**Background**

Chip failure-analysis laboratories must open a packaged chip and thin its die while the circuit still works. Hand polishing loses too many samples. We need a benchtop milling, grinding and polishing machine that one operator can load, watch and clean.

**Goals**

- The tool and a magnified live picture each reach the same 80 × 80 mm field.
- Depth travel of at least 40 mm, in steps of 1 µm.
- Samples mounted up to 4° out of level, about either horizontal axis, are levelled by the machine.
- Polishing force is held between 1 and 8 N.
- Tools with 3 mm shanks run at up to 50,000 rpm, and stay gripped if air or power fails.
- The operator can reach in only once the tool has stopped. The guard opens at least 70° and stays where it is left.

**Constraints**

- At most 600 mm wide, 850 mm deep and 700 mm high; at most 120 kg.
- Fixture and sample weigh up to 1.5 kg.
- Supplies: 100 to 240 V single phase from a 10 A socket; air at 6 to 8 bar through 6 mm tube.
- Dust leaves through a 32 mm extractor cuff, liquid through a 13 mm hose.
- Silicon dust, oil, diamond paste and colloidal silica at pH 10 must not reach guides or electrics, even if the drain blocks.
- Room temperature 18 to 28 °C.
- 30 machines a year. Works cost below €20,000, with little money tied up in dedicated tooling.
- We are a small machine builder with our own machine shop, assembly and metrology. Regular suppliers cover forging, electronics, extrusion, rubber and plastics moulding, castings, printing, springs, sheet metal, grinding, heat treatment, gears, wire work and coatings.

## Design

## What the brief asks of the axes

The tool and camera stand side by side, 65 mm apart, so an 80 mm field needs 80 + 65 = 145 mm across. I take 170 mm. Fore and aft, the table comes 120 mm in front of the tool for loading. With half the field behind the tool, that makes 160 mm, and again I take 170 mm. Depth gets 50 mm.

Cutting forces are small: 10 N at the tool and 2 kg on the table, or 30 N together. Stiffness, dirt and heat decide the design, not strength.

## Who moves: sample or tool

| Choice | Taken | Alternative | Why it loses |
|---|---|---|---|
| Sweeping the field | Table moves fore and aft, head moves across on a bridge | Both slides under the table | A second slide adds 58 mm under the sample, and the slurry seal must slide in two directions |
| Levelling | Gimbal with two linear actuators | Three jacks | Still needs a separate guide against sideways force |
| Tool drive | Motor on the spindle shaft | Belt | A 10 mm pulley at 50,000 rpm runs its belt at 26 m/s and pulls an 8 mm shaft sideways |
| Cover of the table's ways | Two sliding shutters | One plate fixed to the table | Even with 160 mm of travel it sweeps about 574 mm; the tray is 405 mm long, so the machine grows to about 920 mm deep |
| Force sensing | Four cells, summed | One central cell | Off-centre force puts its whole tipping moment into that cell |

A ribbed iron bed carries an iron bridge on four M8 screws and two dowels. Iron is roughly 1.7 times as stiff as aluminium for the same section. The outer covers hang on four posts, outside the path from tool to sample.

All three slides use the same size of rail, 10 × 2 ball screw, motor and bracket. At 0.2 N m the screw pushes 0.2 × 2π / 0.002 × 0.9 = 565 N, which I rate at 500 N. One drive kit for three axes serves the cost aim.

## Levelling and weighing the sample

The gimbal's axes cross 58 mm under the table top. Its rods push 45 mm from the pitch axis and 28 mm from the roll axis, so 5° takes 3.9 and 2.4 mm of stroke each way. Springs hold the pads on the rods and take up play.

Roll is the harder case. Its springs load the rod with about 67 N at full tilt, and 10 N of tool force 40 mm off centre adds 10 × 40 / 28 = 14 N. At that tilt the fixture leans away from the rod and eases it slightly. The same 10 N pushing sideways, 20 mm above the table, adds 10 × 78 / 28 = 28 N, which makes 95 N with the springs. The actuator is rated at 90 N, so it levels with the tool lifted; during cutting its screw, with only 0.635 mm of lead, locks itself.

Four 200 N load cells stand under the table. At 20 N/µm each, 8 N sinks them 8 / 80 = 0.1 µm. Softer cells would read small forces better, but would let the sample sink further.

## A spindle that grips without air

The 280 W motor sits directly on an 8 mm shaft. Two bearings in front locate the shaft, and the rear one slides as the shaft grows. All the cooling air then leaves at the nose and keeps dust out.

Disc springs draw the collet shut with about 150 N. On its 7.1° taper, with friction of 0.1, that presses the jaws with 150 / tan(7.1° + 5.7°) = 660 N. The grip is then 660 × 0.1 × 1.5 mm = 0.10 N m, against the motor's peak of 0.09 N m; the drive is set to hold the motor to 0.045 N m.

A 32 mm piston opens it. At 6 bar it gives 804 mm² × 0.6 = 482 N. Against it stand 196 N of disc springs, 76 N of return spring, up to 45 N of seal drag and 24 N of back pressure, or 341 N. The rest frees the taper.

## Keeping slurry off the ways

The cross slide lies above the wet zone, behind bellows. Around the table, a drip tray falls 1.5° to the front. A curb with a level top surrounds its window, and the shutters glide over it. A lever moves them 58 and 116 mm while the table moves 170 mm. A nitrile boot seals the tilting stem.

Liquid leaves through the 13 mm hose. If that blocks, a second outlet, standing 4 mm proud of the tray, leads the overflow through a hose and pipe of its own, down through bed and floor pan onto the bench. A weir in the front rim alone, about 4 mm under the curb's top, would spill onto bare bed, clear of the rails but only about 27 mm beside the table's motor. The weir stays as a last resort, 3.6 mm above the overflow's mouth. Up to there the mouth, 33 mm round, takes 1.7 × 0.033 × 0.0036^1.5 = 0.000012 m³/s, or 0.7 l/min. The machine itself pumps no liquid.

## Opening only when the tool stands

The clear guard is locked by a spring. The stop button and the lock drop the contactor of the 48 V drives. Only when its contacts have really opened does a 15 s timer start, and only when it has run out can the lock and the collet be released. A reset button restores the drives.

## Materials and processes at 30 a year

| Pieces | Material | Process, and what it asks |
|---|---|---|
| Bed, bridge | Cast iron GJL-300 | Full-mould casting, which needs no lasting pattern; 9 mm walls, raised pads milled in one set-up |
| Slides, gimbal, drive brackets | Aluminium 6061-T6 | Milled, some of them anodised |
| Base shell, drip tray, deck | Aluminium 5052-H32 | Laser cut, most of them folded; shell and tray welded |
| Floor pan, nose plate, way hood | Steel DC01 | Laser cut, folded where needed, powder coated |
| Bands, hood sides | Aluminium 6061-T6 | Milled from plate, pocketed |
| Guard | Acrylic | Laser cut; front bent hot, sides cemented |
| Table, jaw | Stainless 303 | Milled; table seat lapped |
| Spindle housing, nose, carrier, cylinder | Stainless 303 | Turned; bearing seats ground |
| Shaft, collet | Stainless 440C | Turned, hardened, ground |
| Tray curb | PA12 | Printed from powder, since its height changes along the tray |
| Shutter tracks | Acetal | Sawn and milled |
| Boot | Nitrile | Moulded; the only piece with its own moulding tool |

The main bought parts are the rails, ball screws, motors, bearings, load cells, camera, touch screen, supplies, drives, safety relays, pneumatics and bellows.

## Building from the bed outwards

1. Bed, floor pan, overflow pipe and feet; then table slide and tilt stage.
2. Bridge, cross slide and depth slide; then the spindle, built and balanced aside, and the camera.
3. Electrical trays, connector panel, posts and wiring; then the drip tray with shutters, and the table.
4. The welded shell is lowered over everything and slid 15 mm forward over the sockets. Nose plate, hatch and deck follow.
5. Bands, guard, hood, rear panel and air regulator.

## Check against the brief

- **Field, 80 × 80 mm:** met. Tool and camera both reach 100 × 100 mm.
- **Depth, at least 40 mm:** travel met, 50 mm. The scale reads 0.1 µm; true 1 µm steps are to be tested.
- **Levelling, 4°:** met, ±5° on both axes, with the tool lifted. The roll actuator has little force in reserve, 90 - 67 = 23 N.
- **Force, 1 to 8 N:** to be tested. 1 N is only 1/800 of the cells' joint range.
- **Speed:** the motor is rated at 60,000 rpm; running and heat are to be tested, as is slow polishing on a sensorless drive.
- **Grip without air:** springs hold the tool, so a loss of air or power does not free it. The grip is only a tenth above peak motor torque, at an assumed friction, so the drive is set to hold the motor to its torque at full rating, 280 W / 6283 rad/s = 0.045 N m. That leaves the grip 2.2 times as strong; the spindle runs up more slowly. The grip is still to be tested.
- **Guard, at least 70°:** opens 85°, met. Its roughly 1 kg at 0.1 m needs 1 N m; the two hinges hold 1.6 N m. Run-down is estimated at 10 s and must be tested against the 15 s timer.
- **Size, 600 × 850 × 700 mm:** met; 533 wide, about 750 deep over stop button and air tube, 634 high. That leaves 700 - 634 = 66 mm for the taller hood over the depth axis's brake.
- **Mass, at most 120 kg:** estimated at 95 kg, to be weighed.
- **Fixture, 1.5 kg:** met; its 15 N and 10 N at the tool put 25 N on cells good for 800 N. Centred on its seat, 5.5 mm from the roll axis, it shifts the rod's load by only 15 × 5.5 / 28 = 3 N.
- **Supplies and hoses:** met; at 100 V the mains circuit takes 550 / 100 = 5.5 A from the 10 A socket, and the ports fit 6 mm air tube, 32 mm cuff and 13 mm hose.
- **Room, 18 to 28 °C:** not shown. The heat in the base at 28 °C, with the fan's real flow, and the depth axis's drift over the range have to be worked out.
- **Slurry:** separate paths are provided; sealing is to be tested. With the drain blocked, the overflow leads up to 0.7 l/min out of the base; whether the fan, about 90 mm from the pipe's end, draws up drips is to be tested. If more is poured in, or both ways block, the weir still spills inside the base, and its way past the table's motor and the fan is to be tested; if it wets either, the weir needs a spout out through the floor pan, which isn't drawn. Anodising withstands only about pH 9, so all anodised pieces that slurry can wet, among them tray, outlet, overflow pipe, shutters, table cover and boot frame, need another coating or stainless steel before release.
- **Cost, below €20,000:** not costed; parts and hours must be priced before release. The common drive kit, full-mould castings and folded covers serve it.

Limits and open points:

- At full rating the spindle may run 23 K over the room. That lengthens the 88 mm from its collar to the tool tip by about 0.03 mm, so the tool must be warmed up and measured again on the setter.
- No axis has a brake. The head's balance spring pulls only 16 N at the top of the travel, so standstill without power must be tested. Hands work under the head with the drives off, so before release the depth axis must get a brake that holds the head's full weight without power. This need is missed. Three things have to be worked out: how the brake is released only once the driver holds the motor, for the motion board has no output for it; how its wires pass through the head's drag chain; and how long it is. Only about 7 mm are free between its motor and the hood, so the hood must grow taller to take it. The model lacks this brake and taller hood.
- The left side has no hatch. The control electronics are reached through the screen opening, partly at arm's length.

design.py (build123d, millimetres) builds the pieces and their assembly, and ends with product, the parts list, where each made piece names the folder of its shop programs. Its other words: bodies: what moves as one, the first standing still; joins: how the copies of a body hold; joints: a tree, each at 0 in the pose drawn; stops: copies that meet at the end of a range; loops: pins that close a linkage; couples: gears, screws, belts and cables; followers: pushed along until they touch; springs: their two ends; order: each copy with the way it comes from, and how far; show: about six seconds of the product at work; along: threaded on before the wire is fixed; slings: cloth or cord fast to two bodies; bends: pressed aside as the other moves; yearly: how many are made in a year; spec: the ratings, loads, sizes and flows of such a product; drives: what moves each axis; tools: tool points with their payload; unit: two parts of one bought reducer or screw; harnesses: wires and cables with their ends, holds and runs, cut to length. Part 1 of 8:

FILE: design.py
"""Benchtop five-axis sample milling, grinding and polishing machine. The rear wall is y = 0; the operator stands at +y."""
import math
from contextlib import contextmanager
from functools import cache

from build123d import *


UP, DOWN, FRONT, BACK, RIGHT, LEFT = (0, 0, 1), (0, 0, -1), (0, 1, 0), (0, -1, 0), (1, 0, 0), (-1, 0, 0)
BOTH = (-1, 1)
CUT = Mode.SUBTRACT

# Metric screws, by thread diameter
PITCH = {2.5: 0.45, 3: 0.5, 4: 0.7, 5: 0.8, 6: 1, 8: 1.25, 10: 1.5}
CLEAR = {2.5: 2.9, 3: 3.4, 4: 4.5, 5: 5.5, 6: 6.6, 8: 9}
CAP_HEAD = {2.5: (4.5, 2), 3: (5.5, 2.5), 4: (7, 3), 5: (8.5, 4), 6: (10, 5), 8: (13, 6)}  # ISO 4762: head, key
SUNK_HEAD = {3: (6.72, 2), 4: (8.96, 2.5), 5: (11.2, 3)}  # ISO 10642: head, key
BUTTON_HEAD = {3: (5.7, 2), 4: (7.6, 2.5)}  # ISO 7380: head, key
LEAD_IN = 0.5
G14, G18 = 13.16, 9.73  # ISO 228 pipe threads G1/4 and G1/8

# Base shell
WIDTH, WALL, BEND = 533, 3, 6  # BEND: outside radius
SKIRT_Z, SHOULDER_Z, DECK_Z = 20, 251, 303
SHOULDER_Y, BROW_Y, BROW_R = 27, 544, 12
NOSE_Y, NOSE_Z, CHIN_Y = 682, 104, 664
CREASE_ANGLE, CREASE_R, SEAM_R = 9.8, 15, 2.8
DECK_W, DECK_Y0, DECK_Y1, DECK_R, DECK_GAP = 457, 54.5, 513.5, 14, 1
WELL_W, WELL_Y0, WELL_Y1 = 395, 68, 496  # the opening in the deck
LEDGE_X0, LEDGE_X1, LEDGE_T = 206, 232, 5
LEDGE_Z = DECK_Z - WALL - LEDGE_T
PORT_X0, PORT_X1, PORT_Z0, PORT_Z1, PORT_Y = -11, 140, 32, 113, 8  # connector window, 3 clear of every socket, and the face of its panel
SOCKET_X, SOCKET_Z, INLET_X, INLET_Z = 8, (50, 92), 58, 80
AIR_X, AIR_Y, AIR_Z, UNION_L = 111, -13, 92, 18
VIDEO_X, VIDEO_Z = 111, 43
BEZEL_W, BEZEL_H, BEZEL_T, BEZEL_DROP = 320, 231, 9, 122.5  # DROP: its middle, down the slope from the brow
WINDOW_W, WINDOW_H, BEZEL_BEVEL, SCREEN_W, SCREEN_H, SCREEN_T = 271, 200, 5, 280, 208, 7.5
SCREEN_WAY, GASKET_T, GASKET_ROOM = (254, 184), 1.5, 1
STOP_X, STOP_DROP, STOP_TRAVEL, SHROUD_H, BUTTON_H = -225, 41, 4, 30, 26.5
RESET_TRAVEL, RESET_L = 2, 30  # the reset button, across the chin from the stop button
HATCH_Y0, HATCH_Y1, HATCH_Z0, HATCH_Z1, HATCH_GAP = 40, 540, 54, 266, 0.5  # service hatch in the right side, across its crease
HATCH_LUG_Y, HATCH_EDGE, HATCH_LUG = (70, 290, 470), 8, (20, 30, 6)  # EDGE: from its screws
PORT_FOOT, SHELL_SLIDE = 18, 15  # the connector panel stands on the floor pan, and the shell slides forward over its sockets

# Band, hood and rear panel
HOOD_W, SIDE_T, SIDE_R, SIDE_POCKET, RIM, SEAM_BREAK = 440, 12, 5, 8, 10, 0.5
HOOD_Y0, HOOD_Y1, SEAM_Z, HEIGHT = 64, 322, 421, 634
HOOD_PEAK, HOOD_BOW = (308, 625), (314, 605)  # y, z of the brow, and where the bowed front begins
INNER_X = HOOD_W / 2 - SIDE_T
SIDE_SCREW_X, SIDE_SCREW_Y = INNER_X + 4, (150, 265)
JAMB, JAMB_BAND_Z, JAMB_HOOD_Z = 12, (340, 385), (522, 606)
PANEL_T, PANEL_Z0, PANEL_Z1, PANEL_SCREW_Z = 4, DECK_Z + 1, 622, (314.5, 409, 615.5)
RAISED_W, RAISED_T, RAISED_R = 276, 8, 4
SPIGOT_X, SPIGOT_Z, SPIGOT_D, SPIGOT_L, HOSE_D = -169, 350, 32, 18, 22
SPIGOT_MOUTH = [(25, SPIGOT_L), (25, 3), (18, -2)]  # diameter, z
SPIGOT_WAIST = [(SPIGOT_D, 4), (SPIGOT_D - 2, 7), (SPIGOT_D - 2, 12), (SPIGOT_D, 15)]
NECK_D, NECK_L, NECK_PITCH, TAIL_D, TAIL_L = 27, 12, 1.5, 23.2, 28
BULKHEAD_Y = 132

# Guard
GUARD_W, GUARD_SIDE_T, GUARD_T, GUARD_R, HEEL_R, HEEL_LIFT = 415, 10, 5, 12, 8, 0.5
GUARD_Y0, GUARD_KNEE_Y, GUARD_Y1, GUARD_KNEE_Z = 323, 439, 501, 330
GUARD_IN = GUARD_W / 2 - GUARD_SIDE_T
HINGE_Y, HINGE_Z, GUARD_OPEN = 335, 410, 85.5  # open, the guard's top leans flat on the hood's bow, 65 from the hinge
LEAF_DROP, LEAF_T, LEAF_AT, LEAF_REACH, LEAF_PITCH = 21, 4, 4.5, 33, 18  # AT: the fixed leaf, inward of the guard's side; REACH: to the middle of its screws
LOCK_Y, LOCK_Z, LOCK_T, BOLT_D, BOLT_STROKE, KEY_W = 309, 341, 34, 6, 8, 14  # the guard lock on the right band, at its bolt
HINGE_PLATE_Y, HINGE_PLATE_L, HINGE_PLATE_W, HINGE_PLATE_T = 344, 26, 14, 2  # Y: its middle; L: between the centres of its round ends
HANDLE_X, HANDLE_Z, HANDLE_SPAN, HANDLE_REACH = -155.5, 320, 74, 33

# Filter-regulator
REG_Y, REG_SHELF_Z, REG_PORT_Z, REG_TURN = 25.5, 469, 446, -51
REG_BODY, REG_NECK, BOWL_Z, REG_DRAIN_Z, TUBE_D, ELBOW_LEG = 40, 30, 421, 356, 6, 22
STUD_L, BAFFLE_Z, DIAL_Z, WASHER_T = 11, 402, 26, 0.8

# Bed and bridge
PAN_Z, PAN_T, PAN_HALF, PAN_Y1, PAN_LAP = 22, 2, WIDTH / 2 - WALL - 2, 576, 14  # LAP: of the nose plate under the pan
BED_W, BED_Y0, BED_Y1, BED_TOP, PAD_Z, CAST_WALL = 418, 48, 560, 84, 86, 9
BED_Z, BED_RIB_Y = PAN_Z + PAN_T, (136, 446)
FOOT_X, FOOT_Y, FOOT_H, FOOT_STUD, FOOT_WAY = 190, (67, 541), 14, 28, 18  # a foot screws 3 in and 6 out; WAY: for its lock nut, through the pan
POST_X, POST_T, POST_W, POST_Y = 211, 12, 20, (100, 500)
BRIDGE_Y0, NECK_Y1, NECK_W, BRIDGE_FOOT_Y1, BRIDGE_FOOT_T = 70, 106, 290, 136, 18
BEAM_W, BEAM_Z0, BEAM_Z1, BEAM_PAD_Y = 344, 420, 545, 116
RIB_X, RIB_Z, CABLE_WAY_X, CABLE_WAY_Z, CABLE_WAY_D, PAD_H, CAST_R, ROOM_R = 50, 256, 95, 215, 40, 2, 3, 6
TRAY_Z, TRAY_T, TRAY_Y0, TRAY_Y1, TRAY_X1 = 94, 3, 142, 488, 250
TRAY_STEP_X, TRAY_REAR, TRAY_FRONT, TRAY_TONGUE = 152, 123, 494, 530  # the power tray reaches back beside the bridge's foot, and forward under the drive supply
FAN_Y, FAN_PITCH = 618, 71.5

# One ball screw drive and one size of rail serve all three slides
LEAD, AXIS_H, NUT_H = 2, 22, 24  # the screw lies AXIS_H over its seat and NUT_H under its slide
NUT_L, NUT_HOME, THREAD_EXTRA = 24, 20, 44  # housing length; its middle at the motor end; thread beyond the travel
SUPPORT_D, PILOT_D, END_BEARING_D, NUT_D = 28, 22, 19, 18  # FK8 pilot; NEMA 17 and NEMA 11 pilot; bearing 626; ball nut
SUPPORT_AT, MOTOR_AT = -16, -78  # flange faces, from the screw's shoulder
RAIL_W, RAIL_H, RAIL_PITCH, GUIDE_H, GUIDE_GRIP = 15, 10, 40, 16, 6.5
RIB_H = AXIS_H + NUT_H - GUIDE_H
XY_TRAVEL, XY_RAIL, XY_GUIDES = 170, 310, 45  # GUIDES: carriages each side of a slide's middle
Z_DOWN, Z_UP, Z_RAIL, Z_GUIDES = 15, 35, 160, 30
Z_TRAVEL = Z_DOWN + Z_UP
Y_GAUGE, X_GAUGE, Z_GAUGE = 84, 45, 47  # rails each side of the screw
PLATE_T, SLIDE_HALF = 12, 66
TABLE_Y, HEAD_X, SLIDE_Z = 381, 85, 449  # where the three slides stand
X_SCREW_Z, X_NUT_OFFSET, Z_NUT_OFFSET = 480, -47, -20
CARRIAGE_Z = PAD_Z + AXIS_H + NUT_H
CARRIAGE_HALF = Y_GAUGE + 18
SADDLE_Y = BEAM_PAD_Y + AXIS_H + NUT_H
SADDLE_Z0, SADDLE_Z1, Z_RAIL_Z, SLIDE_Z0, SLIDE_Z1 = 376, 566, 460, SLIDE_Z - 45, SLIDE_Z + 54
SLIDE_Y = SADDLE_Y + PLATE_T + AXIS_H + NUT_H
SLIDE_FACE = SLIDE_Y + PLATE_T
Y_LINK, X_LINK = (24, 17, 28), (33, 19, 48)  # drag chains: width, height and bend radius
CHAIN_BED_Z, CHAIN_SIDE, CHAIN_BAR, CHAIN_BEND, CHAIN_END = 508, 4, 2, 30, (-12, 10)  # BEND: where it begins, beyond the moving end; END: the bracket there
X_ARM_T, X_ARM_TOP, Y_ARM_TOP = 3, CHAIN_BED_Z + 2 * X_LINK[2], PAD_Z + 2 * Y_LINK[2]
MOUNT_H, MOUNT_GRIP, LACING_Z, LACING_H, LACING_T, LACING_PITCH, PUSH_HOLE = 5, 3, 245, 15, 3, 23.5, 4.8  # tie mounts, and the bars to which the loom is tied

# Tilt stage
PIVOT_Z, TILT, RING_HALF, RING_H, CRADLE_HALF = 262, 5, 51, 20, 36
RING_Z = PIVOT_Z - RING_H / 2
CHEEK_X, PIVOT_L, PIVOT_SEAT, PIVOT_RECESS, PIVOT_SINK, PAD_D, PAD_T = 54, 12, 13.02, 16, 4, 8, 2
PIVOT_SPRING_H = 1.3  # two disc springs under one pivot of each axis load both its bearings with about 100 N
SHELF_Z, SHELF_T, YOKE_HALF, PITCH_ARM, ROLL_ARM = 214, 8, 23, 45, 28
SPRING_XY, ROLL_SPRING_Y, SPRING_SEAT, TILT_STOP, TILT_STOP_L = 43, 15.5, 1.5, 5.2, 40  # STOP: the angle at which a stop screw bears, and its length
TILT_COIL, TILT_WIRE = 12, 1.2
# Four load cells of 20 N a micron stand under the corners of the cap: 10 N sink it 0.13 micron, and 20 off centre 0.2 more, with cap and stem
CELL_Z, CELL_H, CELL_D, CELL_PCD, CELL_THREAD_L, JUNCTION_H = 268, 14, 20, 74, 5.5, 10
CAP_W, CAP_T, CAP_GRIP, STEM_GRIP = 68, 9, 4, 11
COVER_Z, COVER_T, COVER_W, COVER_REAR, COVER_FRONT = 296, 2, 406, -103, 120
HOME_L, HOME_PITCH, HOME_NUT_H, HOME_GAP = 40, 0.5, 2.5, 0.8  # M5 home sensors, sure to switch 1.2 from steel; GAP: what is left at full tilt
PIN_D, PIN_L, PIN_PROUD, PIN_TIGHT, PIN_SLIP = 4, 12, 4, 3.98, 4.02  # the dowels of cheeks and spindle clamp

# Way covers
DRIP_W, DRIP_Y0, DRIP_Y1, DRIP_Z, DRIP_T, DRIP_RIM, REAR_RIM = 421, 106.5, 512, 277, 2, 15, 10  # the tray under the work chamber; Z: its underside at the rear end of its window
DRIP_FALL, WEIR_X, WEIR_W, WEIR_DROP = 1.5, 60, 24, 5  # degrees toward the front; the weir in its front rim lies 4.5 under the curb, over bare bed
SHUTTER_W, SHUTTER_T, SHUTTER_LAND, SHUTTER_TRAVEL = 396.5, 1.5, 62, (58, 116)  # the lower and the upper one; LAND: beyond each end of its window
WINDOW_HALF, WAIST, WAIST_Z, WAIST_R, WAIST_ROOM, WING = 84, 37, 290, 2, 2, 64  # the cheeks pass the windows with their waists, and carry the cover on their wings
RING_ROOM = 16  # in front, where the tray lies low, its window and the shutters are longer, for the gimbal ring
TRACK_X, TRACK_W, TRACK_H, TRACK_L, GROOVE_W, GROOVE_DEPTH = 194.5, 12, 16, 180, 5, 4
CURB_W, CURB_T, TRAY_CORNER = 3, (3.5, 1.5, 2), 6  # T: on the tray at its highest, and on the lower and the upper shutter
SKIRT_W, SKIRT_SIZE, SKIRT_SQUEEZE = 6, (208, 204), 1  # soft felt, squeezed by a tenth; the tray sags 0.16 under itself and the shutters
OUTLET_X, OUTLET_Y, OUTLET_D, OUTLET_BORE, OUTLET_L, BARB_D, BARB_L = 180, 496, 13, 10.5, 30, 14, 5
OVERFLOW_RISE, OVERFLOW_RIM, OVERFLOW_Z = 4, (20, 3), 12  # a second outlet stands proud of the tray, its mouth 3.6 under the weir; RIM: of its pipe, on the bed; Z: the pipe's open end, under the floor pan
WASTE_X, WASTE_Y, WASTE_Z, WASTE_D, WASTE_GRIP, WASTE_THREAD, CLIP_W = 236, 535, 11, 17, 18, 16, 9  # the hose, and its port under the floor pan; GRIP: on each nipple
LEVER_W, LEVER_T, LEVER_PIN, LEVER_PLAY, LEVER_SHOULDER, LEVER_WASHER, PIN_WAY = 12, 5, 4, 0.2, 6, 0.8, 6  # the lever that moves the shutters in step with the table
LEVER_Z, FULCRUM_FLAT = 259.5, 56  # its seat on the cheek; the length of the level flat under the runner
FLANGE_T, RUNNER, TAB = 2, 12, 11
PLEAT_H, X_BELLOWS_W, X_FOLDS, Z_BELLOWS_W, Z_FOLDS = 10, 128, 14, 170, 4
Z_COVER_T, Z_COVER_L, Z_COVER_ROOM, Z_COVER_GAP, Z_COVER_PITCH = 1.5, 156, 20, 0.5, 90  # ROOM: beside the saddle; GAP: to the slide
WAY_HOOD_W, WAY_HOOD_T, WAY_HOOD_Y1 = 392, 2, SADDLE_Y - 2

# Table
BOOT_T, FRAME_HALF, FRAME_OPEN, FRAME_T, FRAME_PITCH = 0.8, 67, 51, 2, 60
FRAME_Z = COVER_Z + COVER_T + BOOT_T
STEM_D, BOOT_HOLE, BOOT_COLLAR_D = 22, 21, 24  # the boot's collar is stretched over the stem
FOLD_D, FOLD_W, FOLD_H = (34, 51), 6, 3.2  # its two folds lie under the table
TABLE_Z, TABLE_T, FENCE_H, FENCE_W = 320, 8, 3, 14
SEAT_X0, SEAT_X1, SEAT_Y0, SEAT_Y1 = -45, 34, -38, 27
FORK_W, FORK_L, NOTCH_W, NOTCH_AT, LUG_W, LUG_Z = 35, 29, 26, 13.5, 14, 305  # lengths from the seat's corner
KNOB_TURN, KNOB_RISE, KNOB_NECK, KNOB_STUD, JAW_OPEN = 135, 20, 16, 30, 3
SETTER_X, SETTER_Y, SETTER_TOP, SETTER_D, CONTACT_D, SETTER_STROKE = 88, -93, 330, 14, 8, 3  # tool setter
SETTER_ARM_T, SETTER_FOOT_T, SETTER_ARM_Y, SETTER_SEAT, LEAD_GROOVE = COVER_Z - WAIST_Z, 10, (COVER_REAR, -56, -26), 3.5, 6  # Y: its end, and those of its foot

# Head
SPINDLE_X, CAMERA_X, SPINDLE_Y, TIP_Z = 30, -35, 261, 338  # x from the middle of the saddle
SPINDLE_D, COLLAR_D, SHAFT_D, NOSE_PCD, TIE_PCD, SHANK_D, TOOL_L, COLLET_Z1 = 40, 48, 8, 31, 41, 3, 38, 45
BEARING_D, BEARING_W, BEARING_AT = 22, 7, (30, 43, 104)  # heights in the spindle count from the tool's tip
HOUSING_Z0, COLLAR_Z, HOUSING_Z1, CARRIER_Z1, CYLINDER_Z1 = 26, 88, 104, 115, 152
BEARING_FLOAT, NOSE_NIP, GUIDE_PLAY = 0.01, 0.03, 0.01  # play of the rear bearing in its seat; gap under the nose's flange; play of collet and drawbar in the shaft
COLLET_BORE, DRAWBAR_BORE, MOTOR_ROOM_D = 5.5, 5.2, 26.5  # the drawbar has the same play in the disc springs
GRIP_Z, COLLET_RELIEF, COLLET_NECK, COLLET_THREAD, COLLET_THREAD_L = 26, 3.3, 4.4, 4, 8.5  # only the slit jaws grip; behind them the thread's core hole clears the shank
GAP_SEAL_D, SHAFT_FLATS, NOSE_Z0 = 11.3, 10, 19  # nose, housing and carrier close on the rotor to 0.15; the shaft's flats stand out of the nose
ROTOR_Z, ROTOR_L, STATOR_D, SHAFT_Z1, STACK_H = 62, 30, 28, 118, 10
IRON_Z0, IRON_Z1, STATOR_SLOTS, DISCS = ROTOR_Z + 4, ROTOR_Z + ROTOR_L - 4, 6, 18
PISTON_D, PISTON_Z, PISTON_H, PISTON_STROKE, RELEASE_GAP = 32, 134, 10, 1.5, 0.7
PISTON_SPRING_Z, DRAW_NUT_Z, DRAW_NUT_H, DRAW_NUT_D = CARRIER_Z1 + 1.5, SHAFT_Z1 + STACK_H, 3, 10
PISTON_COIL, PISTON_WIRE, BALANCE_COIL, BALANCE_WIRE = 26, 2, 11, 1.1
SHAFT_PITCH, DRAW_PITCH, SLIT, COLLET_SLIT, COLLET_SLIT_Z, PURGE_SLOT, PURGE_SLOT_Z, PURGE_WAY_L = 0.75, 0.5, 2, 0.4, 32, 3, 23.5, 30
CLAMP_L, CLAMP_TOP, CAMERA_Z, READER_Z, LIGHT_DROP, LIGHT_H = 34, 459, 450, 462, 40, 14
CLAMP_Z1 = TIP_Z + COLLAR_Z  # the collar stands on the clamp, which grips the housing between the bearings
CLAMP_Z0 = CLAMP_Z1 - CLAMP_L


# ---------------------------------------------------------------- features
def block(x0, x1, y0, y1, z0, z1, mode=Mode.ADD):
    with Locations(((x0 + x1) / 2, (y0 + y1) / 2, (z0 + z1) / 2)):
        Box(abs(x1 - x0), abs(y1 - y0), abs(z1 - z0), mode=mode)


def rod(d, z0, z1, at=(Location(),), mode=Mode.ADD):
    with Locations(*lift(at, (z0 + z1) / 2)):
        Cylinder(d / 2, abs(z1 - z0), mode=mode)


def outline(corners, plane=Plane.XY):
    """A sketch through corners (u, v) or (u, v, radius)."""
    with BuildSketch(mode=Mode.PRIVATE) as sketch:
        with BuildLine():
            Polyline(*[c[:2] for c in corners], close=True)
        make_face()
        for u, v, radius in (c for c in corners if len(c) == 3 and c[2]):
            fillet(sketch.vertices().sort_by_distance((u, v, 0))[0], radius)
    return plane * sketch.sketch


def oblong(u0, u1, v0, v1, radius=0):
    return [(u0, v0, radius), (u1, v0, radius), (u1, v1, radius), (u0, v1, radius)]


def centred(width, height, radius=0):
    return oblong(-width / 2, width / 2, -height / 2, height / 2, radius)


def hexagon(flats):
    return [polar(flats / math.sqrt(3), 60 * k) for k in range(6)]


def along_x(corners, x0, x1, mode=Mode.ADD):
    """Extrudes an outline drawn in y and z."""
    extrude(outline(corners, Plane.YZ.offset(x0)), x1 - x0, dir=RIGHT, mode=mode)


def along_y(corners, y0, y1, mode=Mode.ADD):
    """Extrudes an outline drawn in x and z."""
    extrude(outline(corners, Plane.XZ.offset(-y0)), y1 - y0, dir=FRONT, mode=mode)


def along_z(corners, z0, z1, mode=Mode.ADD, plane=Plane.XY):
    """Extrudes an outline drawn in x and y."""
    extrude(outline(corners, plane.offset(z0)), z1 - z0, dir=plane.z_dir, mode=mode)


def turned(profile, mode=Mode.ADD):
    """Revolves a profile of (diameter, z) or (diameter, z, radius) about z."""
    revolve(outline([(d / 2, *rest) for d, *rest in profile], Plane.XZ), Axis.Z, mode=mode)


def drill(at, d, depth):
    rod(d, -depth, 0, at, CUT)


def blind(at, d, depth):
    """A hole that ends in the drill's point."""
    drill(at, d, depth)
    with Locations(*lift(at, -depth)):
        Cone(0, d / 2, 0.3 * d, align=(Align.CENTER, Align.CENTER, Align.MAX), mode=CUT)


def clear(at, d, depth):
    drill(at, CLEAR[d], depth)


def tap(at, d, depth):
    """A blind thread, its core hole two pitches deeper."""
    drill(at, d, depth)
    drill(at, d - PITCH[d], depth + 2 * PITCH[d])


def counterbore(at, d, grip, sink):
    """A cap screw's hole; at lies on the joint face, and the head bears at grip above it."""
    clear(lift(at, grip), d, grip)
    rod(CAP_HEAD[d][0] + 1, grip, grip + sink, at, CUT)


def countersink(at, d, depth):
    clear(at, d, depth)
    radius = SUNK_HEAD[d][0] / 2
    with Locations(*at):
        Cone(0, radius, radius, align=(Align.CENTER, Align.CENTER, Align.MAX), mode=CUT)


def seat(at, d, depth):
    """A bore that fits, with a lead-in."""
    drill(at, d, depth)
    with Locations(*at):
        Cone(d / 2, d / 2 + LEAD_IN, LEAD_IN, align=(Align.CENTER, Align.CENTER, Align.MAX), mode=CUT)


def ring(outside, bore, z0, z1):
    with BuildPart() as part:
        rod(outside, z0, z1)
        rod(bore, z0, z1, mode=CUT)
    return part.part


def mirrored(piece):
    with BuildPart() as part:
        add(piece)
        mirror(about=Plane.YZ, mode=Mode.REPLACE)
    return part.part


# ---------------------------------------------------------------- places; the z of a place points out of its face
def polar(radius, angle):
    return radius * math.cos(math.radians(angle)), radius * math.sin(math.radians(angle))


def place(origin, way=UP, across=None):
    return Plane(origin, across or (FRONT if abs(way[0]) == 1 else RIGHT), way).location


def spots(way, points):
    return [place(point, way) for point in points]


def lift(at, height):
    return [spot * Pos(0, 0, height) for spot in at]


def flip(at):
    return [spot * Rot(180, 0, 0) for spot in at]


def within(frames, at):
    return [frame * spot for frame in (frames if isinstance(frames, list) else [frames]) for spot in at]


def grid(dx, dy, z=0):
    return [Pos(i * dx / 2, j * dy / 2, z) for i in (BOTH if dx else [0]) for j in (BOTH if dy else [0])]


def circle(d, count, z=0, start=45):
    return [Pos(*polar(d / 2, start + 360 * k / count), z) for k in range(count)]


def point(at, z=0):
    return [round(v, 4) for v in (at * Pos(0, 0, z)).position]


def way_of(at, local=UP):
    return [round(v, 6) for v in (at * Pos(*local)).position - at.position]


HERE = Location()
TABLE, HEAD = Pos(0, TABLE_Y, 0), Pos(HEAD_X, 0, 0)
SPINDLE = HEAD * Pos(SPINDLE_X, SPINDLE_Y, TIP_Z)
CAMERA = Pos(CAMERA_X, SPINDLE_Y, CAMERA_Z)
REGULATOR = Pos(0, REG_Y, 0) * Rot(0, 0, REG_TURN)
SCREEN = place((0, BROW_Y, DECK_Z), (0, DECK_Z - NOSE_Z, NOSE_Y - BROW_Y)) * Pos(0, BEZEL_DROP, 0)
STOP = place((STOP_X, NOSE_Y, NOSE_Z), (0, NOSE_Z - SKIRT_Z, CHIN_Y - NOSE_Y)) * Pos(0, STOP_DROP, 0)
RESET = Pos(-2 * STOP_X, 0, 0) * STOP
SPIGOT = place((SPIGOT_X, HOOD_Y0, SPIGOT_Z), BACK)
HANDLE = place((HANDLE_X, GUARD_Y1, HANDLE_Z), FRONT)

# A drive's own axes: z along the screw from its shoulder, y away from the seat
Y_DRIVE = place((0, TABLE_Y + NUT_HOME, PAD_Z + AXIS_H), BACK)
X_DRIVE = place((HEAD_X + X_NUT_OFFSET + NUT_HOME, BEAM_PAD_Y + AXIS_H, X_SCREW_Z), LEFT, UP)
Z_DRIVE = place((0, SLIDE_Y - NUT_H, SLIDE_Z + Z_NUT_OFFSET + Z_UP + NUT_HOME), DOWN, LEFT)  # on the saddle
BRACKET_HOLES = spots(FRONT, [(s * 24.5, -AXIS_H, z) for s in BOTH for z in (-32, -58)])
END_HOLES = spots(FRONT, [(s * 23, -AXIS_H, 6) for s in BOTH])
SUPPORT_HOLES = flip(circle(35, 4, SUPPORT_AT))  # FK8
MOTOR_HOLES = grid(31, 31)  # NEMA 17
NUT_HOLES = flip([Pos(*polar(13.5, a), -NUT_L / 2) for a in (30, 150, 210, 330)])
HOUSING_HOLES = spots(FRONT, [(s * 15, NUT_H, t * 6) for s in BOTH for t in BOTH])
BRACKET_BUFFER, END_BUFFER = place((0, 18, -4)), place((0, 18, 0), DOWN)
NIPPLE, GREASE_WAY = Pos(8.5, 15, NUT_L / 2), place((6.5, NUT_H, -3), FRONT)  # X takes its grease at the housing's end, Y and Z through their slides
GREASE_D, GREASE_RING, GREASE_RECESS, GREASE_ELBOW, COUPLER_ROOM = 3.3, (4, 1.5), (7.2, 1.2), (11, 16), 17  # RING: bore and cord; ELBOW: the corner's height, and the leg
SWITCH_HOLES, GUIDE_HOLES = grid(0, 12), grid(20, 25, GUIDE_H)
Y_RAILS = [place((s * Y_GAUGE, TABLE_Y - XY_TRAVEL / 2, PAD_Z + RIB_H), UP, FRONT) for s in BOTH]
X_RAILS = [place((0, BEAM_PAD_Y + RIB_H, X_SCREW_Z + s * X_GAUGE), FRONT) for s in BOTH]
Z_RAILS = [place((s * Z_GAUGE, SLIDE_Y - GUIDE_H, Z_RAIL_Z), FRONT, UP) for s in BOTH]
Y_BLOCKS = [place((s * Y_GAUGE, t * XY_GUIDES, PAD_Z + RIB_H), UP, FRONT) for s in BOTH for t in BOTH]
X_BLOCKS = within(X_RAILS, grid(2 * XY_GUIDES, 0))
Z_BLOCKS = within(Z_RAILS, [Pos(SLIDE_Z - Z_RAIL_Z + t * Z_GUIDES, 0, 0) for t in BOTH])


def rail_holes(length):
    count = (length - 12) // RAIL_PITCH + 1
    return [Pos((k - (count - 1) / 2) * RAIL_PITCH, 0, 0) for k in range(count)]


def limit_switches(travel):
    return spots(FRONT, [(14, -AXIS_H, z) for z in (NUT_HOME - 11, NUT_HOME + travel + 11)])


def seat_threads(rails, length, drive, travel):
    """Places, thread and depth of the holes that take an axis's rails, screw supports and limit switches."""
    return [(within(rails, rail_holes(length)), 3, 8), (within(drive, BRACKET_HOLES + within(Pos(0, 0, travel + THREAD_EXTRA), END_HOLES)), 4, PLATE_T + 2),
            (within(drive, within(limit_switches(travel), SWITCH_HOLES)), 3, 7)]


# Frame
FEET = spots(DOWN, [(s * FOOT_X, y, BED_Z) for s in BOTH for y in FOOT_Y])
PAN_BOLTS = spots(DOWN, [(s * x, y, BED_Z) for s in BOTH for x, y in ((Y_GAUGE, BED_Y0 + 6), *((BED_W / 2 - 6, y) for y in BED_RIB_Y), (Y_GAUGE, BED_Y1 - 6))])  # where ribs meet the wall
BRIDGE_BOLTS = spots(UP, [(x, y, PAD_Z) for x in (-110, 110) for y in (59, 122)])
BRIDGE_DOWELS = spots(UP, [(s * 70, 122, PAD_Z) for s in BOTH])
POSTS = [Pos(s * (POST_X + POST_T / 2), y, 0) * Rot(0, 0, turn) for y, turn in zip(POST_Y, (0, 180)) for s in BOTH]
POST_TOP = Pos(0, -4, LEDGE_Z)
POST_BOLT_Z, RUNNER_Z = (42, 66), DRIP_Z - RUNNER / 2
WINDOW_Y0, WINDOW_Y1 = TABLE_Y - XY_TRAVEL - WAIST - WAIST_ROOM, TABLE_Y + WAIST + WAIST_ROOM + RING_ROOM
FALL = Pos(0, WINDOW_Y0, DRIP_Z) * Rot(-DRIP_FALL, 0, 0) * Pos(0, -WINDOW_Y0, -DRIP_Z)  # tray, runners and tracks are drawn level, and lie so
POST_BOLTS = {s: spots((s, 0, 0), [(s * POST_X, y, z) for y in POST_Y for z in POST_BOLT_Z]) for s in BOTH}
*POST_BOLT_HOLES, POST_LACING_HOLE = spots(RIGHT, [(POST_T / 2, 0, z) for z in (*POST_BOLT_Z, LACING_Z)])
LACING_HOLES = spots(RIGHT, [(LACING_T / 2, y, 0) for y in POST_Y])
LACING_Y = [POST_Y[0] + 25 + k * LACING_PITCH for k in range(15)]  # every second hole takes a mount on the inner face
LACING_SEATS = spots(RIGHT, [(LACING_T / 2, y, 0) for y in LACING_Y])
RUNNER_Y, RUNNER_SPAN = sum(POST_Y) / 2, POST_Y[1] - POST_Y[0]
RUNNERS = [FALL * Pos(s * (POST_X - RUNNER / 2), RUNNER_Y, RUNNER_Z) * Rot(0, 0, 90 * (1 + s)) for s in BOTH]  # x points inward
RUNNER_HOLES = spots(RIGHT, [(RUNNER / 2, s * RUNNER_SPAN / 2, 0) for s in BOTH])
POST_RUNNER_HOLES = [place((POST_T / 2, *point(post.inverse() * RUNNERS[0] * hole)[1:]), RIGHT) for post, hole in zip(POSTS[::2], RUNNER_HOLES)]  # for a rear post, and a front one
BULKHEAD_HOLES = spots(FRONT, [(s * 125, BULKHEAD_Y, z) for s in BOTH for z in (322, 366)])
FAN, NOSE_PLATE_HOLES = Pos(0, FAN_Y, PAN_Z), spots(DOWN, [(x, PAN_Y1 - PAN_LAP / 2, PAN_Z) for x in (-240, -144, -48, 48, 144, 240)])
X_CHAIN_END = 10  # from the middle of the saddle
X_CHAIN = Pos(HEAD_X + X_CHAIN_END, BRIDGE_Y0 + X_LINK[0] / 2, CHAIN_BED_Z)  # a chain's origin lies on its bed, under its moving end
Y_CHAIN = place((-CARRIAGE_HALF - 15, TABLE_Y, PAD_Z), UP, FRONT)
CHAIN_HOLES = [Pos(-XY_TRAVEL / 2 - x, 0, 0) for x in (10, 20)]
CHAIN_END_HOLES = {link: grid(0, link[0] - 4 * CHAIN_SIDE, 2 * link[2]) for link in (X_LINK, Y_LINK)}  # in the bracket of the moving end, which lies on its arm
X_ARM_CHAIN_HOLES, Y_ARM_CHAIN_HOLES = within(HEAD.inverse() * X_CHAIN, CHAIN_END_HOLES[X_LINK]), within(TABLE.inverse() * Y_CHAIN, CHAIN_END_HOLES[Y_LINK])

# The Y way cover; a shutter's origin is the middle of its underside, a track's the middle of its inner lower edge
SHUTTER_Z = [DRIP_Z + DRIP_T + sum(CURB_T[:k + 1]) + k * SHUTTER_T for k in range(2)]  # each rides on the curb under it
WINDOW_L = [2 * (WAIST + WAIST_ROOM) + XY_TRAVEL - travel for travel in SHUTTER_TRAVEL]
SHUTTERS = [Pos(0, TABLE_Y + WAIST + WAIST_ROOM - length / 2, z) for length, z in zip(WINDOW_L, SHUTTER_Z)]
TRACKS = [FALL * Pos(s * TRACK_X, RUNNER_Y, DRIP_Z + DRIP_T) for s in BOTH]
GROOVE = TRACKS[1].inverse() * Pos(TRACK_X, RUNNER_Y, (sum(SHUTTER_Z) + SHUTTER_T) / 2)  # level, in the sloping track
TRACK_HOLES = {s: [Pos(s * 8, y, 0) for y in (-78, 0, 78)] for s in BOTH}
TRACK_SCREWS = [track * hole for s, track in zip(BOTH, TRACKS) for hole in TRACK_HOLES[s]]
TRAY_CORNERS = [FALL * Pos(s * (DRIP_W - TRAY_CORNER) / 2, y, DRIP_Z) for s in BOTH for y in (DRIP_Y0 + TRAY_CORNER / 2, DRIP_Y1 - TRAY_CORNER / 2)]
OUTLET, WASTE_PORT = Pos(OUTLET_X, OUTLET_Y, DRIP_Z + DRIP_T), Pos(WASTE_X, WASTE_Y, PAN_Z)
OVERFLOW, OVERFLOW_PIPE = Pos(WEIR_X, OUTLET_Y, DRIP_Z + DRIP_T + OVERFLOW_RISE), Pos(WEIR_X, OUTLET_Y, BED_TOP + OVERFLOW_RIM[1])
OVERFLOW_TIPS = [FALL * OVERFLOW * place((0, 0, -OUTLET_L), DOWN, RIGHT), OVERFLOW_PIPE * place((0, 0, OUTLET_L), UP, LEFT)]
WASTE_TIPS = [FALL * OUTLET * place((0, 0, -OUTLET_L), DOWN, LEFT), WASTE_PORT * place((0, 0, OUTLET_L), UP, FRONT)]
RUNNER_TRACK_HOLES = within(RUNNERS[1].inverse() * TRACKS[1], lift(TRACK_HOLES[1], -DRIP_T))
# The lever is hinged on the left cheek; its slot slides on a fulcrum under the runner, and takes a pin of each shutter
LEVER_EYE = Vector(-CHEEK_X - PLATE_T / 2, TABLE_Y - FRAME_PITCH)
FULCRUM = Vector(RUNNER - 4 - POST_X, TABLE_Y - XY_TRAVEL / 2 - FRAME_PITCH)
LEVER_ARM = FULCRUM - LEVER_EYE
LEVER = Pos(0, 0, LEVER_Z + LEVER_WASHER) * place(LEVER_EYE, UP, LEVER_ARM)
SHUTTER_PINS = [Pos(FULCRUM - LEVER_ARM * travel / XY_TRAVEL) * Pos(0, 0, z + SHUTTER_T) for travel, z in zip(SHUTTER_TRAVEL, SHUTTER_Z)]
FULCRUM_SCREW = Pos(0, 0, LEVER_Z + LEVER_SHOULDER) * place(FULCRUM, DOWN)
RUNNER_FULCRUM_HOLE = RUNNERS[0].inverse() * FULCRUM_SCREW

# A bellows' own axes: z from its flange on the way hood to that on the saddle, y toward the ways
X_BELLOWS = [place((s * (WAY_HOOD_W / 2 + FLANGE_T), SADDLE_Y, X_SCREW_Z + 2), (-s, 0, 0), (0, 0, -s)) for s in BOTH]
X_BELLOWS_L = [abs(at.position.X - HEAD_X) - SLIDE_HALF for at in X_BELLOWS]
X_EAR_HOLES, X_TAB_HOLES = [Pos(s * 45, TAB) for s in BOTH], flip([Pos(s * (X_BELLOWS_W + TAB) / 2, -PLEAT_H / 2) for s in BOTH])
SADDLE_TAB_HOLES = within([HEAD.inverse() * at * Pos(0, 0, length) for at, length in zip(X_BELLOWS, X_BELLOWS_L)], X_TAB_HOLES)
WAY_HOOD_EARS = flip(within(X_BELLOWS, lift(X_EAR_HOLES, FLANGE_T)))
WAY_HOOD_HOLES = [Pos(x, BEAM_PAD_Y - PAD_H - CAST_WALL / 2, BEAM_Z1) for x in (-150, -50, 50, 150)]
Z_BELLOWS, Z_BELLOWS_L = Pos(0, SLIDE_Y + 1, SADDLE_Z0 - FLANGE_T) * Rot(0, 0, 180), SLIDE_Z0 - SADDLE_Z0 + FLANGE_T
Z_BELLOWS_HOLES = spots(DOWN, [(s * 58, SADDLE_Y + y, SADDLE_Z0) for s in BOTH for y in (8, 34)])
Z_COVERS = spots(RIGHT, [(SLIDE_HALF, SLIDE_Y - 22, SADDLE_Z0 - FLANGE_T + Z_COVER_L / 2)])  # on the saddle's side, between the standoffs
Z_COVERS += [Z_COVERS[0] * Pos(0, 0, -2 * SLIDE_HALF) * Rot(180, 0, 0)]
Z_COVER_HOLES = grid(0, Z_COVER_PITCH)

# Table slide
CHEEK_BOLTS = spots(DOWN, [(0, y, CARRIAGE_Z + PLATE_T) for y in (-50, 0, 50)])
CHEEK_PINS = [Pos(0, s * 35, CARRIAGE_Z + PLATE_T) for s in BOTH]
CHEEKS = [Rot(0, 0, a) * Pos(CHEEK_X + PLATE_T / 2, 0, 0) for a in (0, 180)]
SHELVES = [Pos(0, s * PITCH_ARM, SHELF_Z) for s in BOTH]
SHELF_HOLES = {s: spots((s, 0, 0), [(s * CHEEK_X, t * 9, SHELF_T / 2) for t in BOTH]) for s in BOTH}
PITCH_PIVOTS = [place((s * RING_HALF, 0, PIVOT_Z), (s, 0, 0)) for s in BOTH]  # the second of each pair is sprung
ROLL_PIVOTS = [place((0, s * CRADLE_HALF, PIVOT_Z), (0, s, 0)) for s in BOTH]
PITCH_THREADS, ROLL_THREADS = ([fixed, sprung * Pos(0, 0, PIVOT_SPRING_H)] for fixed, sprung in (PITCH_PIVOTS, ROLL_PIVOTS))
YOKE_HOLES = grid(2 * RING_HALF - 8, 22, RING_Z)
ACTUATOR_HOLES = grid(23, 23)  # NEMA 11
PITCH_PAD, ROLL_PAD = spots(DOWN, [(0, PITCH_ARM, RING_Z), (ROLL_ARM, 0, RING_Z)])
PITCH_SPRINGS, ROLL_SPRINGS = [Pos(s * SPRING_XY, -SPRING_XY, 0) for s in BOTH], [Pos(-ROLL_ARM, s * ROLL_SPRING_Y, 0) for s in BOTH]
SPRING_Z0, SPRING_Z1 = SHELF_Z + SHELF_T - SPRING_SEAT, RING_Z + SPRING_SEAT
PITCH_HOME, PITCH_STOP = (Pos(x, 0, SHELF_T) for x in (24, -24))  # on the rear shelf
ROLL_HOME, ROLL_STOP = (Pos(x, 0, SHELF_Z + SHELF_T) for x in (-30, -17))  # on the yoke
PITCH_FLAG, ROLL_FLAG = spots(DOWN, [(PITCH_HOME.position.X, -PITCH_ARM, RING_Z), (ROLL_HOME.position.X, 0, RING_Z)])  # a steel pad over each home sensor
CELLS = [Rot(0, 0, 45 + 90 * k) * Pos(CELL_PCD / 2, 0, CELL_Z) for k in range(4)]  # their leads point inward
CELL_HOLES, CAP_TOP = [*flip([HERE]), Pos(0, 0, CELL_H)], Pos(0, 0, CELL_Z + CELL_H + CAP_T)
CAP_PINS = within(CAP_TOP, grid(14, 0))
TABLE_HOLES = spots(UP, [(s * 22, y, TABLE_Z - TABLE_T) for s in BOTH for y in (-27, 17)])
FRAME_SIDE_HOLES = [Pos(s * FRAME_PITCH, t * FRAME_PITCH, 0) for s in BOTH for t in (-1, 0, 1)]
FRAME_END_HOLES = grid(0, 2 * FRAME_PITCH)
SETTER = Pos(SETTER_X, SETTER_Y, COVER_Z - SETTER_SEAT)
SETTER_H = SETTER_TOP - SETTER.position.Z
SETTER_ARM_HOLES = spots(RIGHT, [(CHEEK_X + PLATE_T, SETTER_ARM_Y[2] - y, COVER_Z - SETTER_ARM_T / 2) for y in (6, 20)])
SETTER_ARM_X1 = SETTER_X + 10
Y_ARM_HOLES = spots(LEFT, [(-CARRIAGE_HALF, s * 7, CARRIAGE_Z + 4.5) for s in BOTH])

# Head
CLAMP_HOLES = spots(FRONT, [(SPINDLE_X + s * 31, SLIDE_FACE, CLAMP_TOP - z) for s in BOTH for z in (40, 10)])
CLAMP_PIN = place((SPINDLE_X, SLIDE_FACE, CLAMP_Z1 - 7), FRONT)  # the clamp swings on it while the spindle is set square
PINCH_HOLES = spots(RIGHT, [(SPINDLE_X + 11, SPINDLE_Y + 29, z) for z in (CLAMP_Z0 + 9, CLAMP_Z1 - 9)])
CAMERA_BRACKET_HOLES = spots(FRONT, [(CAMERA_X + s * 22, SLIDE_FACE, CAMERA_Z) for s in BOTH])
CAMERA_HOLES = spots(BACK, [(0, -14.5, z) for z in (10, 30)])
LIGHT_HOLES = spots(DOWN, [(s * 8, -19, -LIGHT_DROP) for s in BOTH])
READER_BRACKET_HOLES = spots(RIGHT, [(SLIDE_HALF, SLIDE_Y - 26, READER_Z + s * 7) for s in BOTH])
READER, READ_HEAD_HOLES = place((SLIDE_HALF + 10, SLIDE_Y, READER_Z), FRONT), grid(0, 26)
UPPER_ANCHOR, LOWER_ANCHOR = spots(LEFT, [(-SLIDE_HALF, SLIDE_Y - 22, SADDLE_Z1 - 8), (-SLIDE_HALF, SLIDE_Y + 6, SLIDE_Z - Z_GUIDES)])
X_ARM_HOLES = spots(BACK, [(x, SADDLE_Y, SADDLE_Z1 - 8) for x in (-26, 2)])
NOSE_HOLES, TIE_HOLES = flip(circle(NOSE_PCD, 4, HOUSING_Z0, 0)), circle(TIE_PCD, 4, HOUSING_Z1, 22.5)
PURGE_SIDE, COLLAR_PORT_Z = Rot(0, 0, 45), (COLLAR_Z + HOUSING_Z1) / 2
PURGE_PORT, PURGE_WAYS = PURGE_SIDE * place((COLLAR_D / 2 - 1, 0, COLLAR_PORT_Z), RIGHT, UP), flip(circle(28, 4, HOUSING_Z0))
LEAD_PORT, RELEASE_PORT = place((COLLAR_D / 2 - 1.5, 0, COLLAR_PORT_Z), RIGHT, UP), Pos(0, 0, CYLINDER_Z1)

# Electrics and air; each unit stands on its tray, screwed from above by an ear at each end: place, size in x, y and z, and how far its ears lie off the middle
TRAY_TOP = TRAY_Z + TRAY_T
POWER_UNITS = {"Drive supply": ([(131, 398)], (41, 237, 100), -14), "Control supply": ([(171, 400)], (30, 159, 97), -8),
               "Spindle drive": ([(222, 405)], (45, 150, 100), 12), "Mains filter": ([(128, 210)], (32, 70, 45), -9)}
CONTROL_UNITS = {"Computer": ([(-225, 405)], (45, 150, 105), -10), "Stepper driver": ([(-167, 345 + 26 * k) for k in range(5)], (55, 20, 86), 0)}
EAR_T, POWER_EAR, CONTROL_EAR = 2, 10, 7  # widths, for M4 and M3
TERMINAL_STRIPS = {"Drive supply": (-9, 9, -118.5, -105, 45, 100), "Control supply": (-9, 9, -79.5, -66, 14, 92)}
POWER_TRAY_BOLTS = spots(UP, [(x, y, TRAY_Z) for x, y in ((125, 155), (160, 131), (191, 310), (191, 475))])
CONTROL_TRAY_BOLTS = spots(UP, [(x, y, TRAY_Z) for x in (-145, -192) for y in (152, 475)])
DIN_RAIL, DIN_RAIL_L = Pos(199, 211, TRAY_TOP), 174
DIN_ROW = [("Earth terminal", -72), ("Breaker", -60), ("Contactor", -28), ("Safety relay", 6.5), ("Guard timer", 27), ("Driver fuse", 41), ("Spindle fuse", 49), ("Terminal", 59), ("Terminal", 71)]
BOARD, BOARD_HOLES, BOARD_LIFT, BOARD_T = Pos(-192, 244, TRAY_TOP), grid(90, 150), 35, 1.6
BOARD_W, BOARD_L, BOARD_R = 100, 160, 3
MANIFOLD, MANIFOLD_H, GALLERY_Z, PLUG_SEAL_T = place((0, NECK_Y1 + 2, 170), FRONT, UP), 25, 10, 1
MANIFOLD_BOLTS, VALVE_HOLES, GALLERY = grid(0, 70), grid(30, 0), place((-7, 40, GALLERY_Z), FRONT)
VALVES, PRESSURE_PORT = [Pos(0, y, MANIFOLD_H) for y in (-2, -20)], Pos(0, 20, MANIFOLD_H)
VALVE_PORTS = [Pos(-7, 0, 0), Pos(4, 0, 0)]  # inlet and outlet
MANIFOLD_PORTS = spots(RIGHT, [(20, y, GALLERY_Z) for y in (20, -2, -20)])  # supply, purge, collet

# Earth screws and tie mounts; a mount's x runs along its bundle
BED_EARTH, PAN_EARTH = Pos(168, 70, TRAY_Z), [Pos(x, 36, BED_Z) for x in (150, 230)]
PANEL_EARTH, SHELL_EARTH = spots(FRONT, [(x, PORT_Y + 2, PORT_Z1 + 14) for x in (34, 56)]), place((230, WALL, 90), FRONT)
RIB_BACK_X, SIGNAL_LANE, SPINDLE_LANE = (-NECK_W / 2 + 4.5, -RIB_X - 4.5, RIB_X + 4.5, NECK_W / 2 - 4.5), (-113, 80.5), (-96, 92.5)  # a lane's x up the bridge, and y in the chain
RISER_Y = NECK_Y1 - CAST_WALL - 4.5  # the floor of the gap by which the head's lines rise through the ribs
LEAD_WAYS, LEAD_WAY_D = spots(FRONT, [(x, BEAM_PAD_Y, X_SCREW_Z - 6) for x in (39, -133)]), 18  # for the X limit switches

MOUNTS = {
    "Bed": {**{f"y chain {name}": place((-CARRIAGE_HALF - 15, y, BED_TOP), UP, FRONT) for name, y in (("lead", 205), ("foot", 260))},
            "bed front": Pos(-120, 530, BED_TOP), "bed corner": place((-194, 547, BED_TOP), UP, FRONT), "right corner": place((180, 547, BED_TOP), UP, FRONT), "bed edge": Pos(-88, 547, BED_TOP) * Rot(0, 0, 60),
            **{f"bed {k + 1}": place((-48, y, BED_TOP), UP, FRONT) for k, y in enumerate((250, 345, 440))}},
    "Bridge": {**{f"crossing {k + 1}": place((x, BRIDGE_Y0, 180), BACK) for k, x in enumerate(RIB_BACK_X)},
               **{f"spindle crossing {k + 1}": place((x, BRIDGE_Y0, 240), BACK) for k, x in enumerate(RIB_BACK_X[1:])},
               **{f"{name} riser {k + 1}": place((x, y, z), BACK, UP) for name, (x, _) in (("signal", SIGNAL_LANE), ("spindle", SPINDLE_LANE))
                  for k, (y, z) in enumerate(((NECK_Y1 - CAST_WALL, 330), (RISER_Y, BEAM_Z0 + CAST_WALL / 2)))},
               "signal turn": place((RIB_BACK_X[0], BRIDGE_Y0, 240), BACK) * Rot(0, 0, 30), "air riser": place((SPINDLE_LANE[0], RISER_Y, RIB_Z + CAST_WALL / 2), BACK, UP),
               "signal chain foot": Pos(-50, SIGNAL_LANE[1], CHAIN_BED_Z), "spindle chain foot": Pos(-39, SPINDLE_LANE[1], CHAIN_BED_Z),
               "beam": place((-15, BEAM_PAD_Y - PAD_H - CAST_WALL, 455), BACK), "mains rear": place((RIB_BACK_X[-1], BRIDGE_Y0, 145), BACK),
               "mains side": place((NECK_W / 2, 112, 145), RIGHT), "neck 1": place((NECK_W / 2, 88, 280), RIGHT, UP), "neck 2": place((NECK_W / 2, 88, 360), RIGHT, UP)},
    "Left bar": {**{f"left {k + 1}": place((LACING_T / 2, y, 0), RIGHT, FRONT) for k, y in enumerate(LACING_Y[::2])},
                 **{f"outer {k + 1}": place((-LACING_T / 2, LACING_Y[n], 0), LEFT, FRONT) for k, n in enumerate((1, 7))}},
    "Right bar": {f"right {k + 1}": place((-LACING_T / 2, LACING_Y[2 * k], 0), LEFT, FRONT) for k in (0, 1, 2, 4, 5, 7)},
    "Y chain arm": {"y chain head": place((-CARRIAGE_HALF - 15, -24, Y_ARM_TOP), UP, FRONT)},
    "Y carriage": {"carriage": Pos(-28, -40, CARRIAGE_Z + PLATE_T) * Rot(0, 0, 45), "sensors": Pos(22, -22, CARRIAGE_Z + PLATE_T)},
    "Cheek": {"cheek": place((PLATE_T / 2, -20, PIVOT_Z), RIGHT, UP)},
    "X chain arm": {"signal chain head": Pos(-7, SIGNAL_LANE[1], X_ARM_TOP), "spindle chain head": Pos(-16.5, SPINDLE_LANE[1], X_ARM_TOP),
                    "signal loop": Pos(-58, 97, X_ARM_TOP) * Rot(0, 0, -45), "spindle loop": Pos(-47, 147, X_ARM_TOP) * Rot(0, 0, 57), "saddle top": place((-10, SADDLE_Y, 582), FRONT)},
    "Saddle": {"saddle side": place((SLIDE_HALF, 190, 545), RIGHT, UP), "saddle middle": place((SLIDE_HALF, 184, 505), RIGHT, UP), "saddle foot": place((SLIDE_HALF, 184, 432), RIGHT, UP)},
    "Camera bracket": {"camera": place((CAMERA_X - 28, SLIDE_FACE + 11, CAMERA_Z + 15), LEFT, UP)},
}
STUCK_MOUNTS = {"Bed-1": {f"bed rear {k + 1}": place((x, BED_Y0, 66), BACK) for k, x in enumerate((-95, -170))}, "Post-3": {"screen": place((-POST_X - POST_T, POST_Y[1], 257), LEFT)},
                "Floor pan-1": {"floor": Pos(20, 37, BED_Z)},
                "Right band-1": {f"band {k + 1}": place((INNER_X + SIDE_POCKET, y, 345), LEFT) for k, y in enumerate((155, 220))}}


def mounts(piece):
    return list(MOUNTS[piece].values())


# Sockets, terminals and leads of the bought units: the piece, the place on it (x runs from pin 1 onward), kind, ways and pitch
def on_top(piece, x, y, across=RIGHT):
    return piece, place((x, y, (POWER_UNITS | CONTROL_UNITS)[piece][1][2]), UP, across)


def on_end(piece, z):
    return piece + " terminals", place((0, -POWER_UNITS[piece][1][1] / 2, z), BACK, UP)


def on_device(piece, x, y=0, across=FRONT):
    _, length, height = DIN_DEVICES[piece]
    return piece, place((x, y, height * (1 if abs(x) < length / 4 else 0.7)), UP, across)


DIN_DEVICES = {"Earth terminal": (5.2, 72, 44), "Breaker": (17.5, 85, 76), "Contactor": (45, 58, 78.5), "Safety relay": (22.5, 100, 120.5), "Terminal": (10.4, 72, 44),
               "Guard timer": (17.5, 98, 120), "Spindle fuse": (6.2, 62, 58), "Driver fuse": (6.2, 62, 58)}
MOTOR_SOCKET, PURGE_ELBOW, SOCKET_MOUTH = (16, 34), (13, 16), 9  # of these elbows: the corner's height, and the leg
PORTS = {
    "inlet": ("Mains inlet", place((0, 17, -28.5), FRONT), "spade 4.8", 2, 14), "inlet earth": ("Mains inlet", place((-7, -12, -28.5), LEFT), "spade 4.8", 1, 0),
    "filter in": (*on_top("Mains filter", 0, -27), "ferrule", 3, 9), "filter out": (*on_top("Mains filter", 0, 27), "ferrule", 2, 9),
    "earth": (*on_device("Earth terminal", 0, 0, RIGHT), "ferrule", 6, 5.5), "terminal": (*on_device("Terminal", 0, 0, RIGHT), "ferrule", 6, 5.5),
    "feed": (*on_device("Terminal", -28), "ferrule", 2, 5.2),
    "breaker in": (*on_device("Breaker", -34), "ferrule", 2, 8.5), "breaker out": (*on_device("Breaker", 34), "ferrule", 2, 8.5),
    "contactor in": (*on_device("Contactor", 23), "ferrule", 2, 9), "contactor out": (*on_device("Contactor", -23), "ferrule", 2, 9),
    "contactor coil": (*on_device("Contactor", 0), "ferrule", 4, 9),  # A1, A2, and the mirror contact 21, 22
    "contactor mirror": (*on_device("Contactor", 10), "ferrule", 2, 9),  # the second mirror contact, 31, 32
    "relay supply": (*on_device("Safety relay", 32), "ferrule", 4, 5),  # A1, A2, S33, S34
    "relay loops": (*on_device("Safety relay", -32), "ferrule", 4, 5),  # S11, S21, S12, S22
    "relay output": (*on_device("Safety relay", 43), "ferrule", 3, 5),  # 13, 14, Y32
    "timer supply": (*on_device("Guard timer", 36), "ferrule", 2, 5),  # A1, A2
    "timer contact": (*on_device("Guard timer", -36), "ferrule", 3, 5),  # 17, and 18 twice; it closes 15 s after A1 is fed
    **{f"{name.lower()} {side}": (*on_device(name, x), "ferrule", 1, 0) for name in ("Spindle fuse", "Driver fuse") for side, x in (("in", 24), ("out", -24))},
    "drive mains": (*on_end("Drive supply", 76), "ferrule", 3, 8), "drive volts": (*on_end("Drive supply", 102), "ferrule", 2, 8),
    "control mains": (*on_end("Control supply", 30), "ferrule", 3, 8), "control volts": (*on_end("Control supply", 80), "ferrule", 2, 8),
    "spindle phases": (*on_top("Spindle drive", 6, -50, FRONT), "pluggable 5.08", 5, 5.08), "spindle supply": (*on_top("Spindle drive", -8, -10, FRONT), "pluggable 5.08", 2, 5.08),
    "spindle control": (*on_top("Spindle drive", -8, 25, FRONT), "pluggable 3.81", 3, 3.81),
    **{f"driver {name}": (*on_top("Stepper driver", x, 0), "pluggable 3.81", ways, 3.81) for name, x, ways in (("signals", -16.5, 4), ("coils", 3.5, 4), ("supply", 20, 2))},
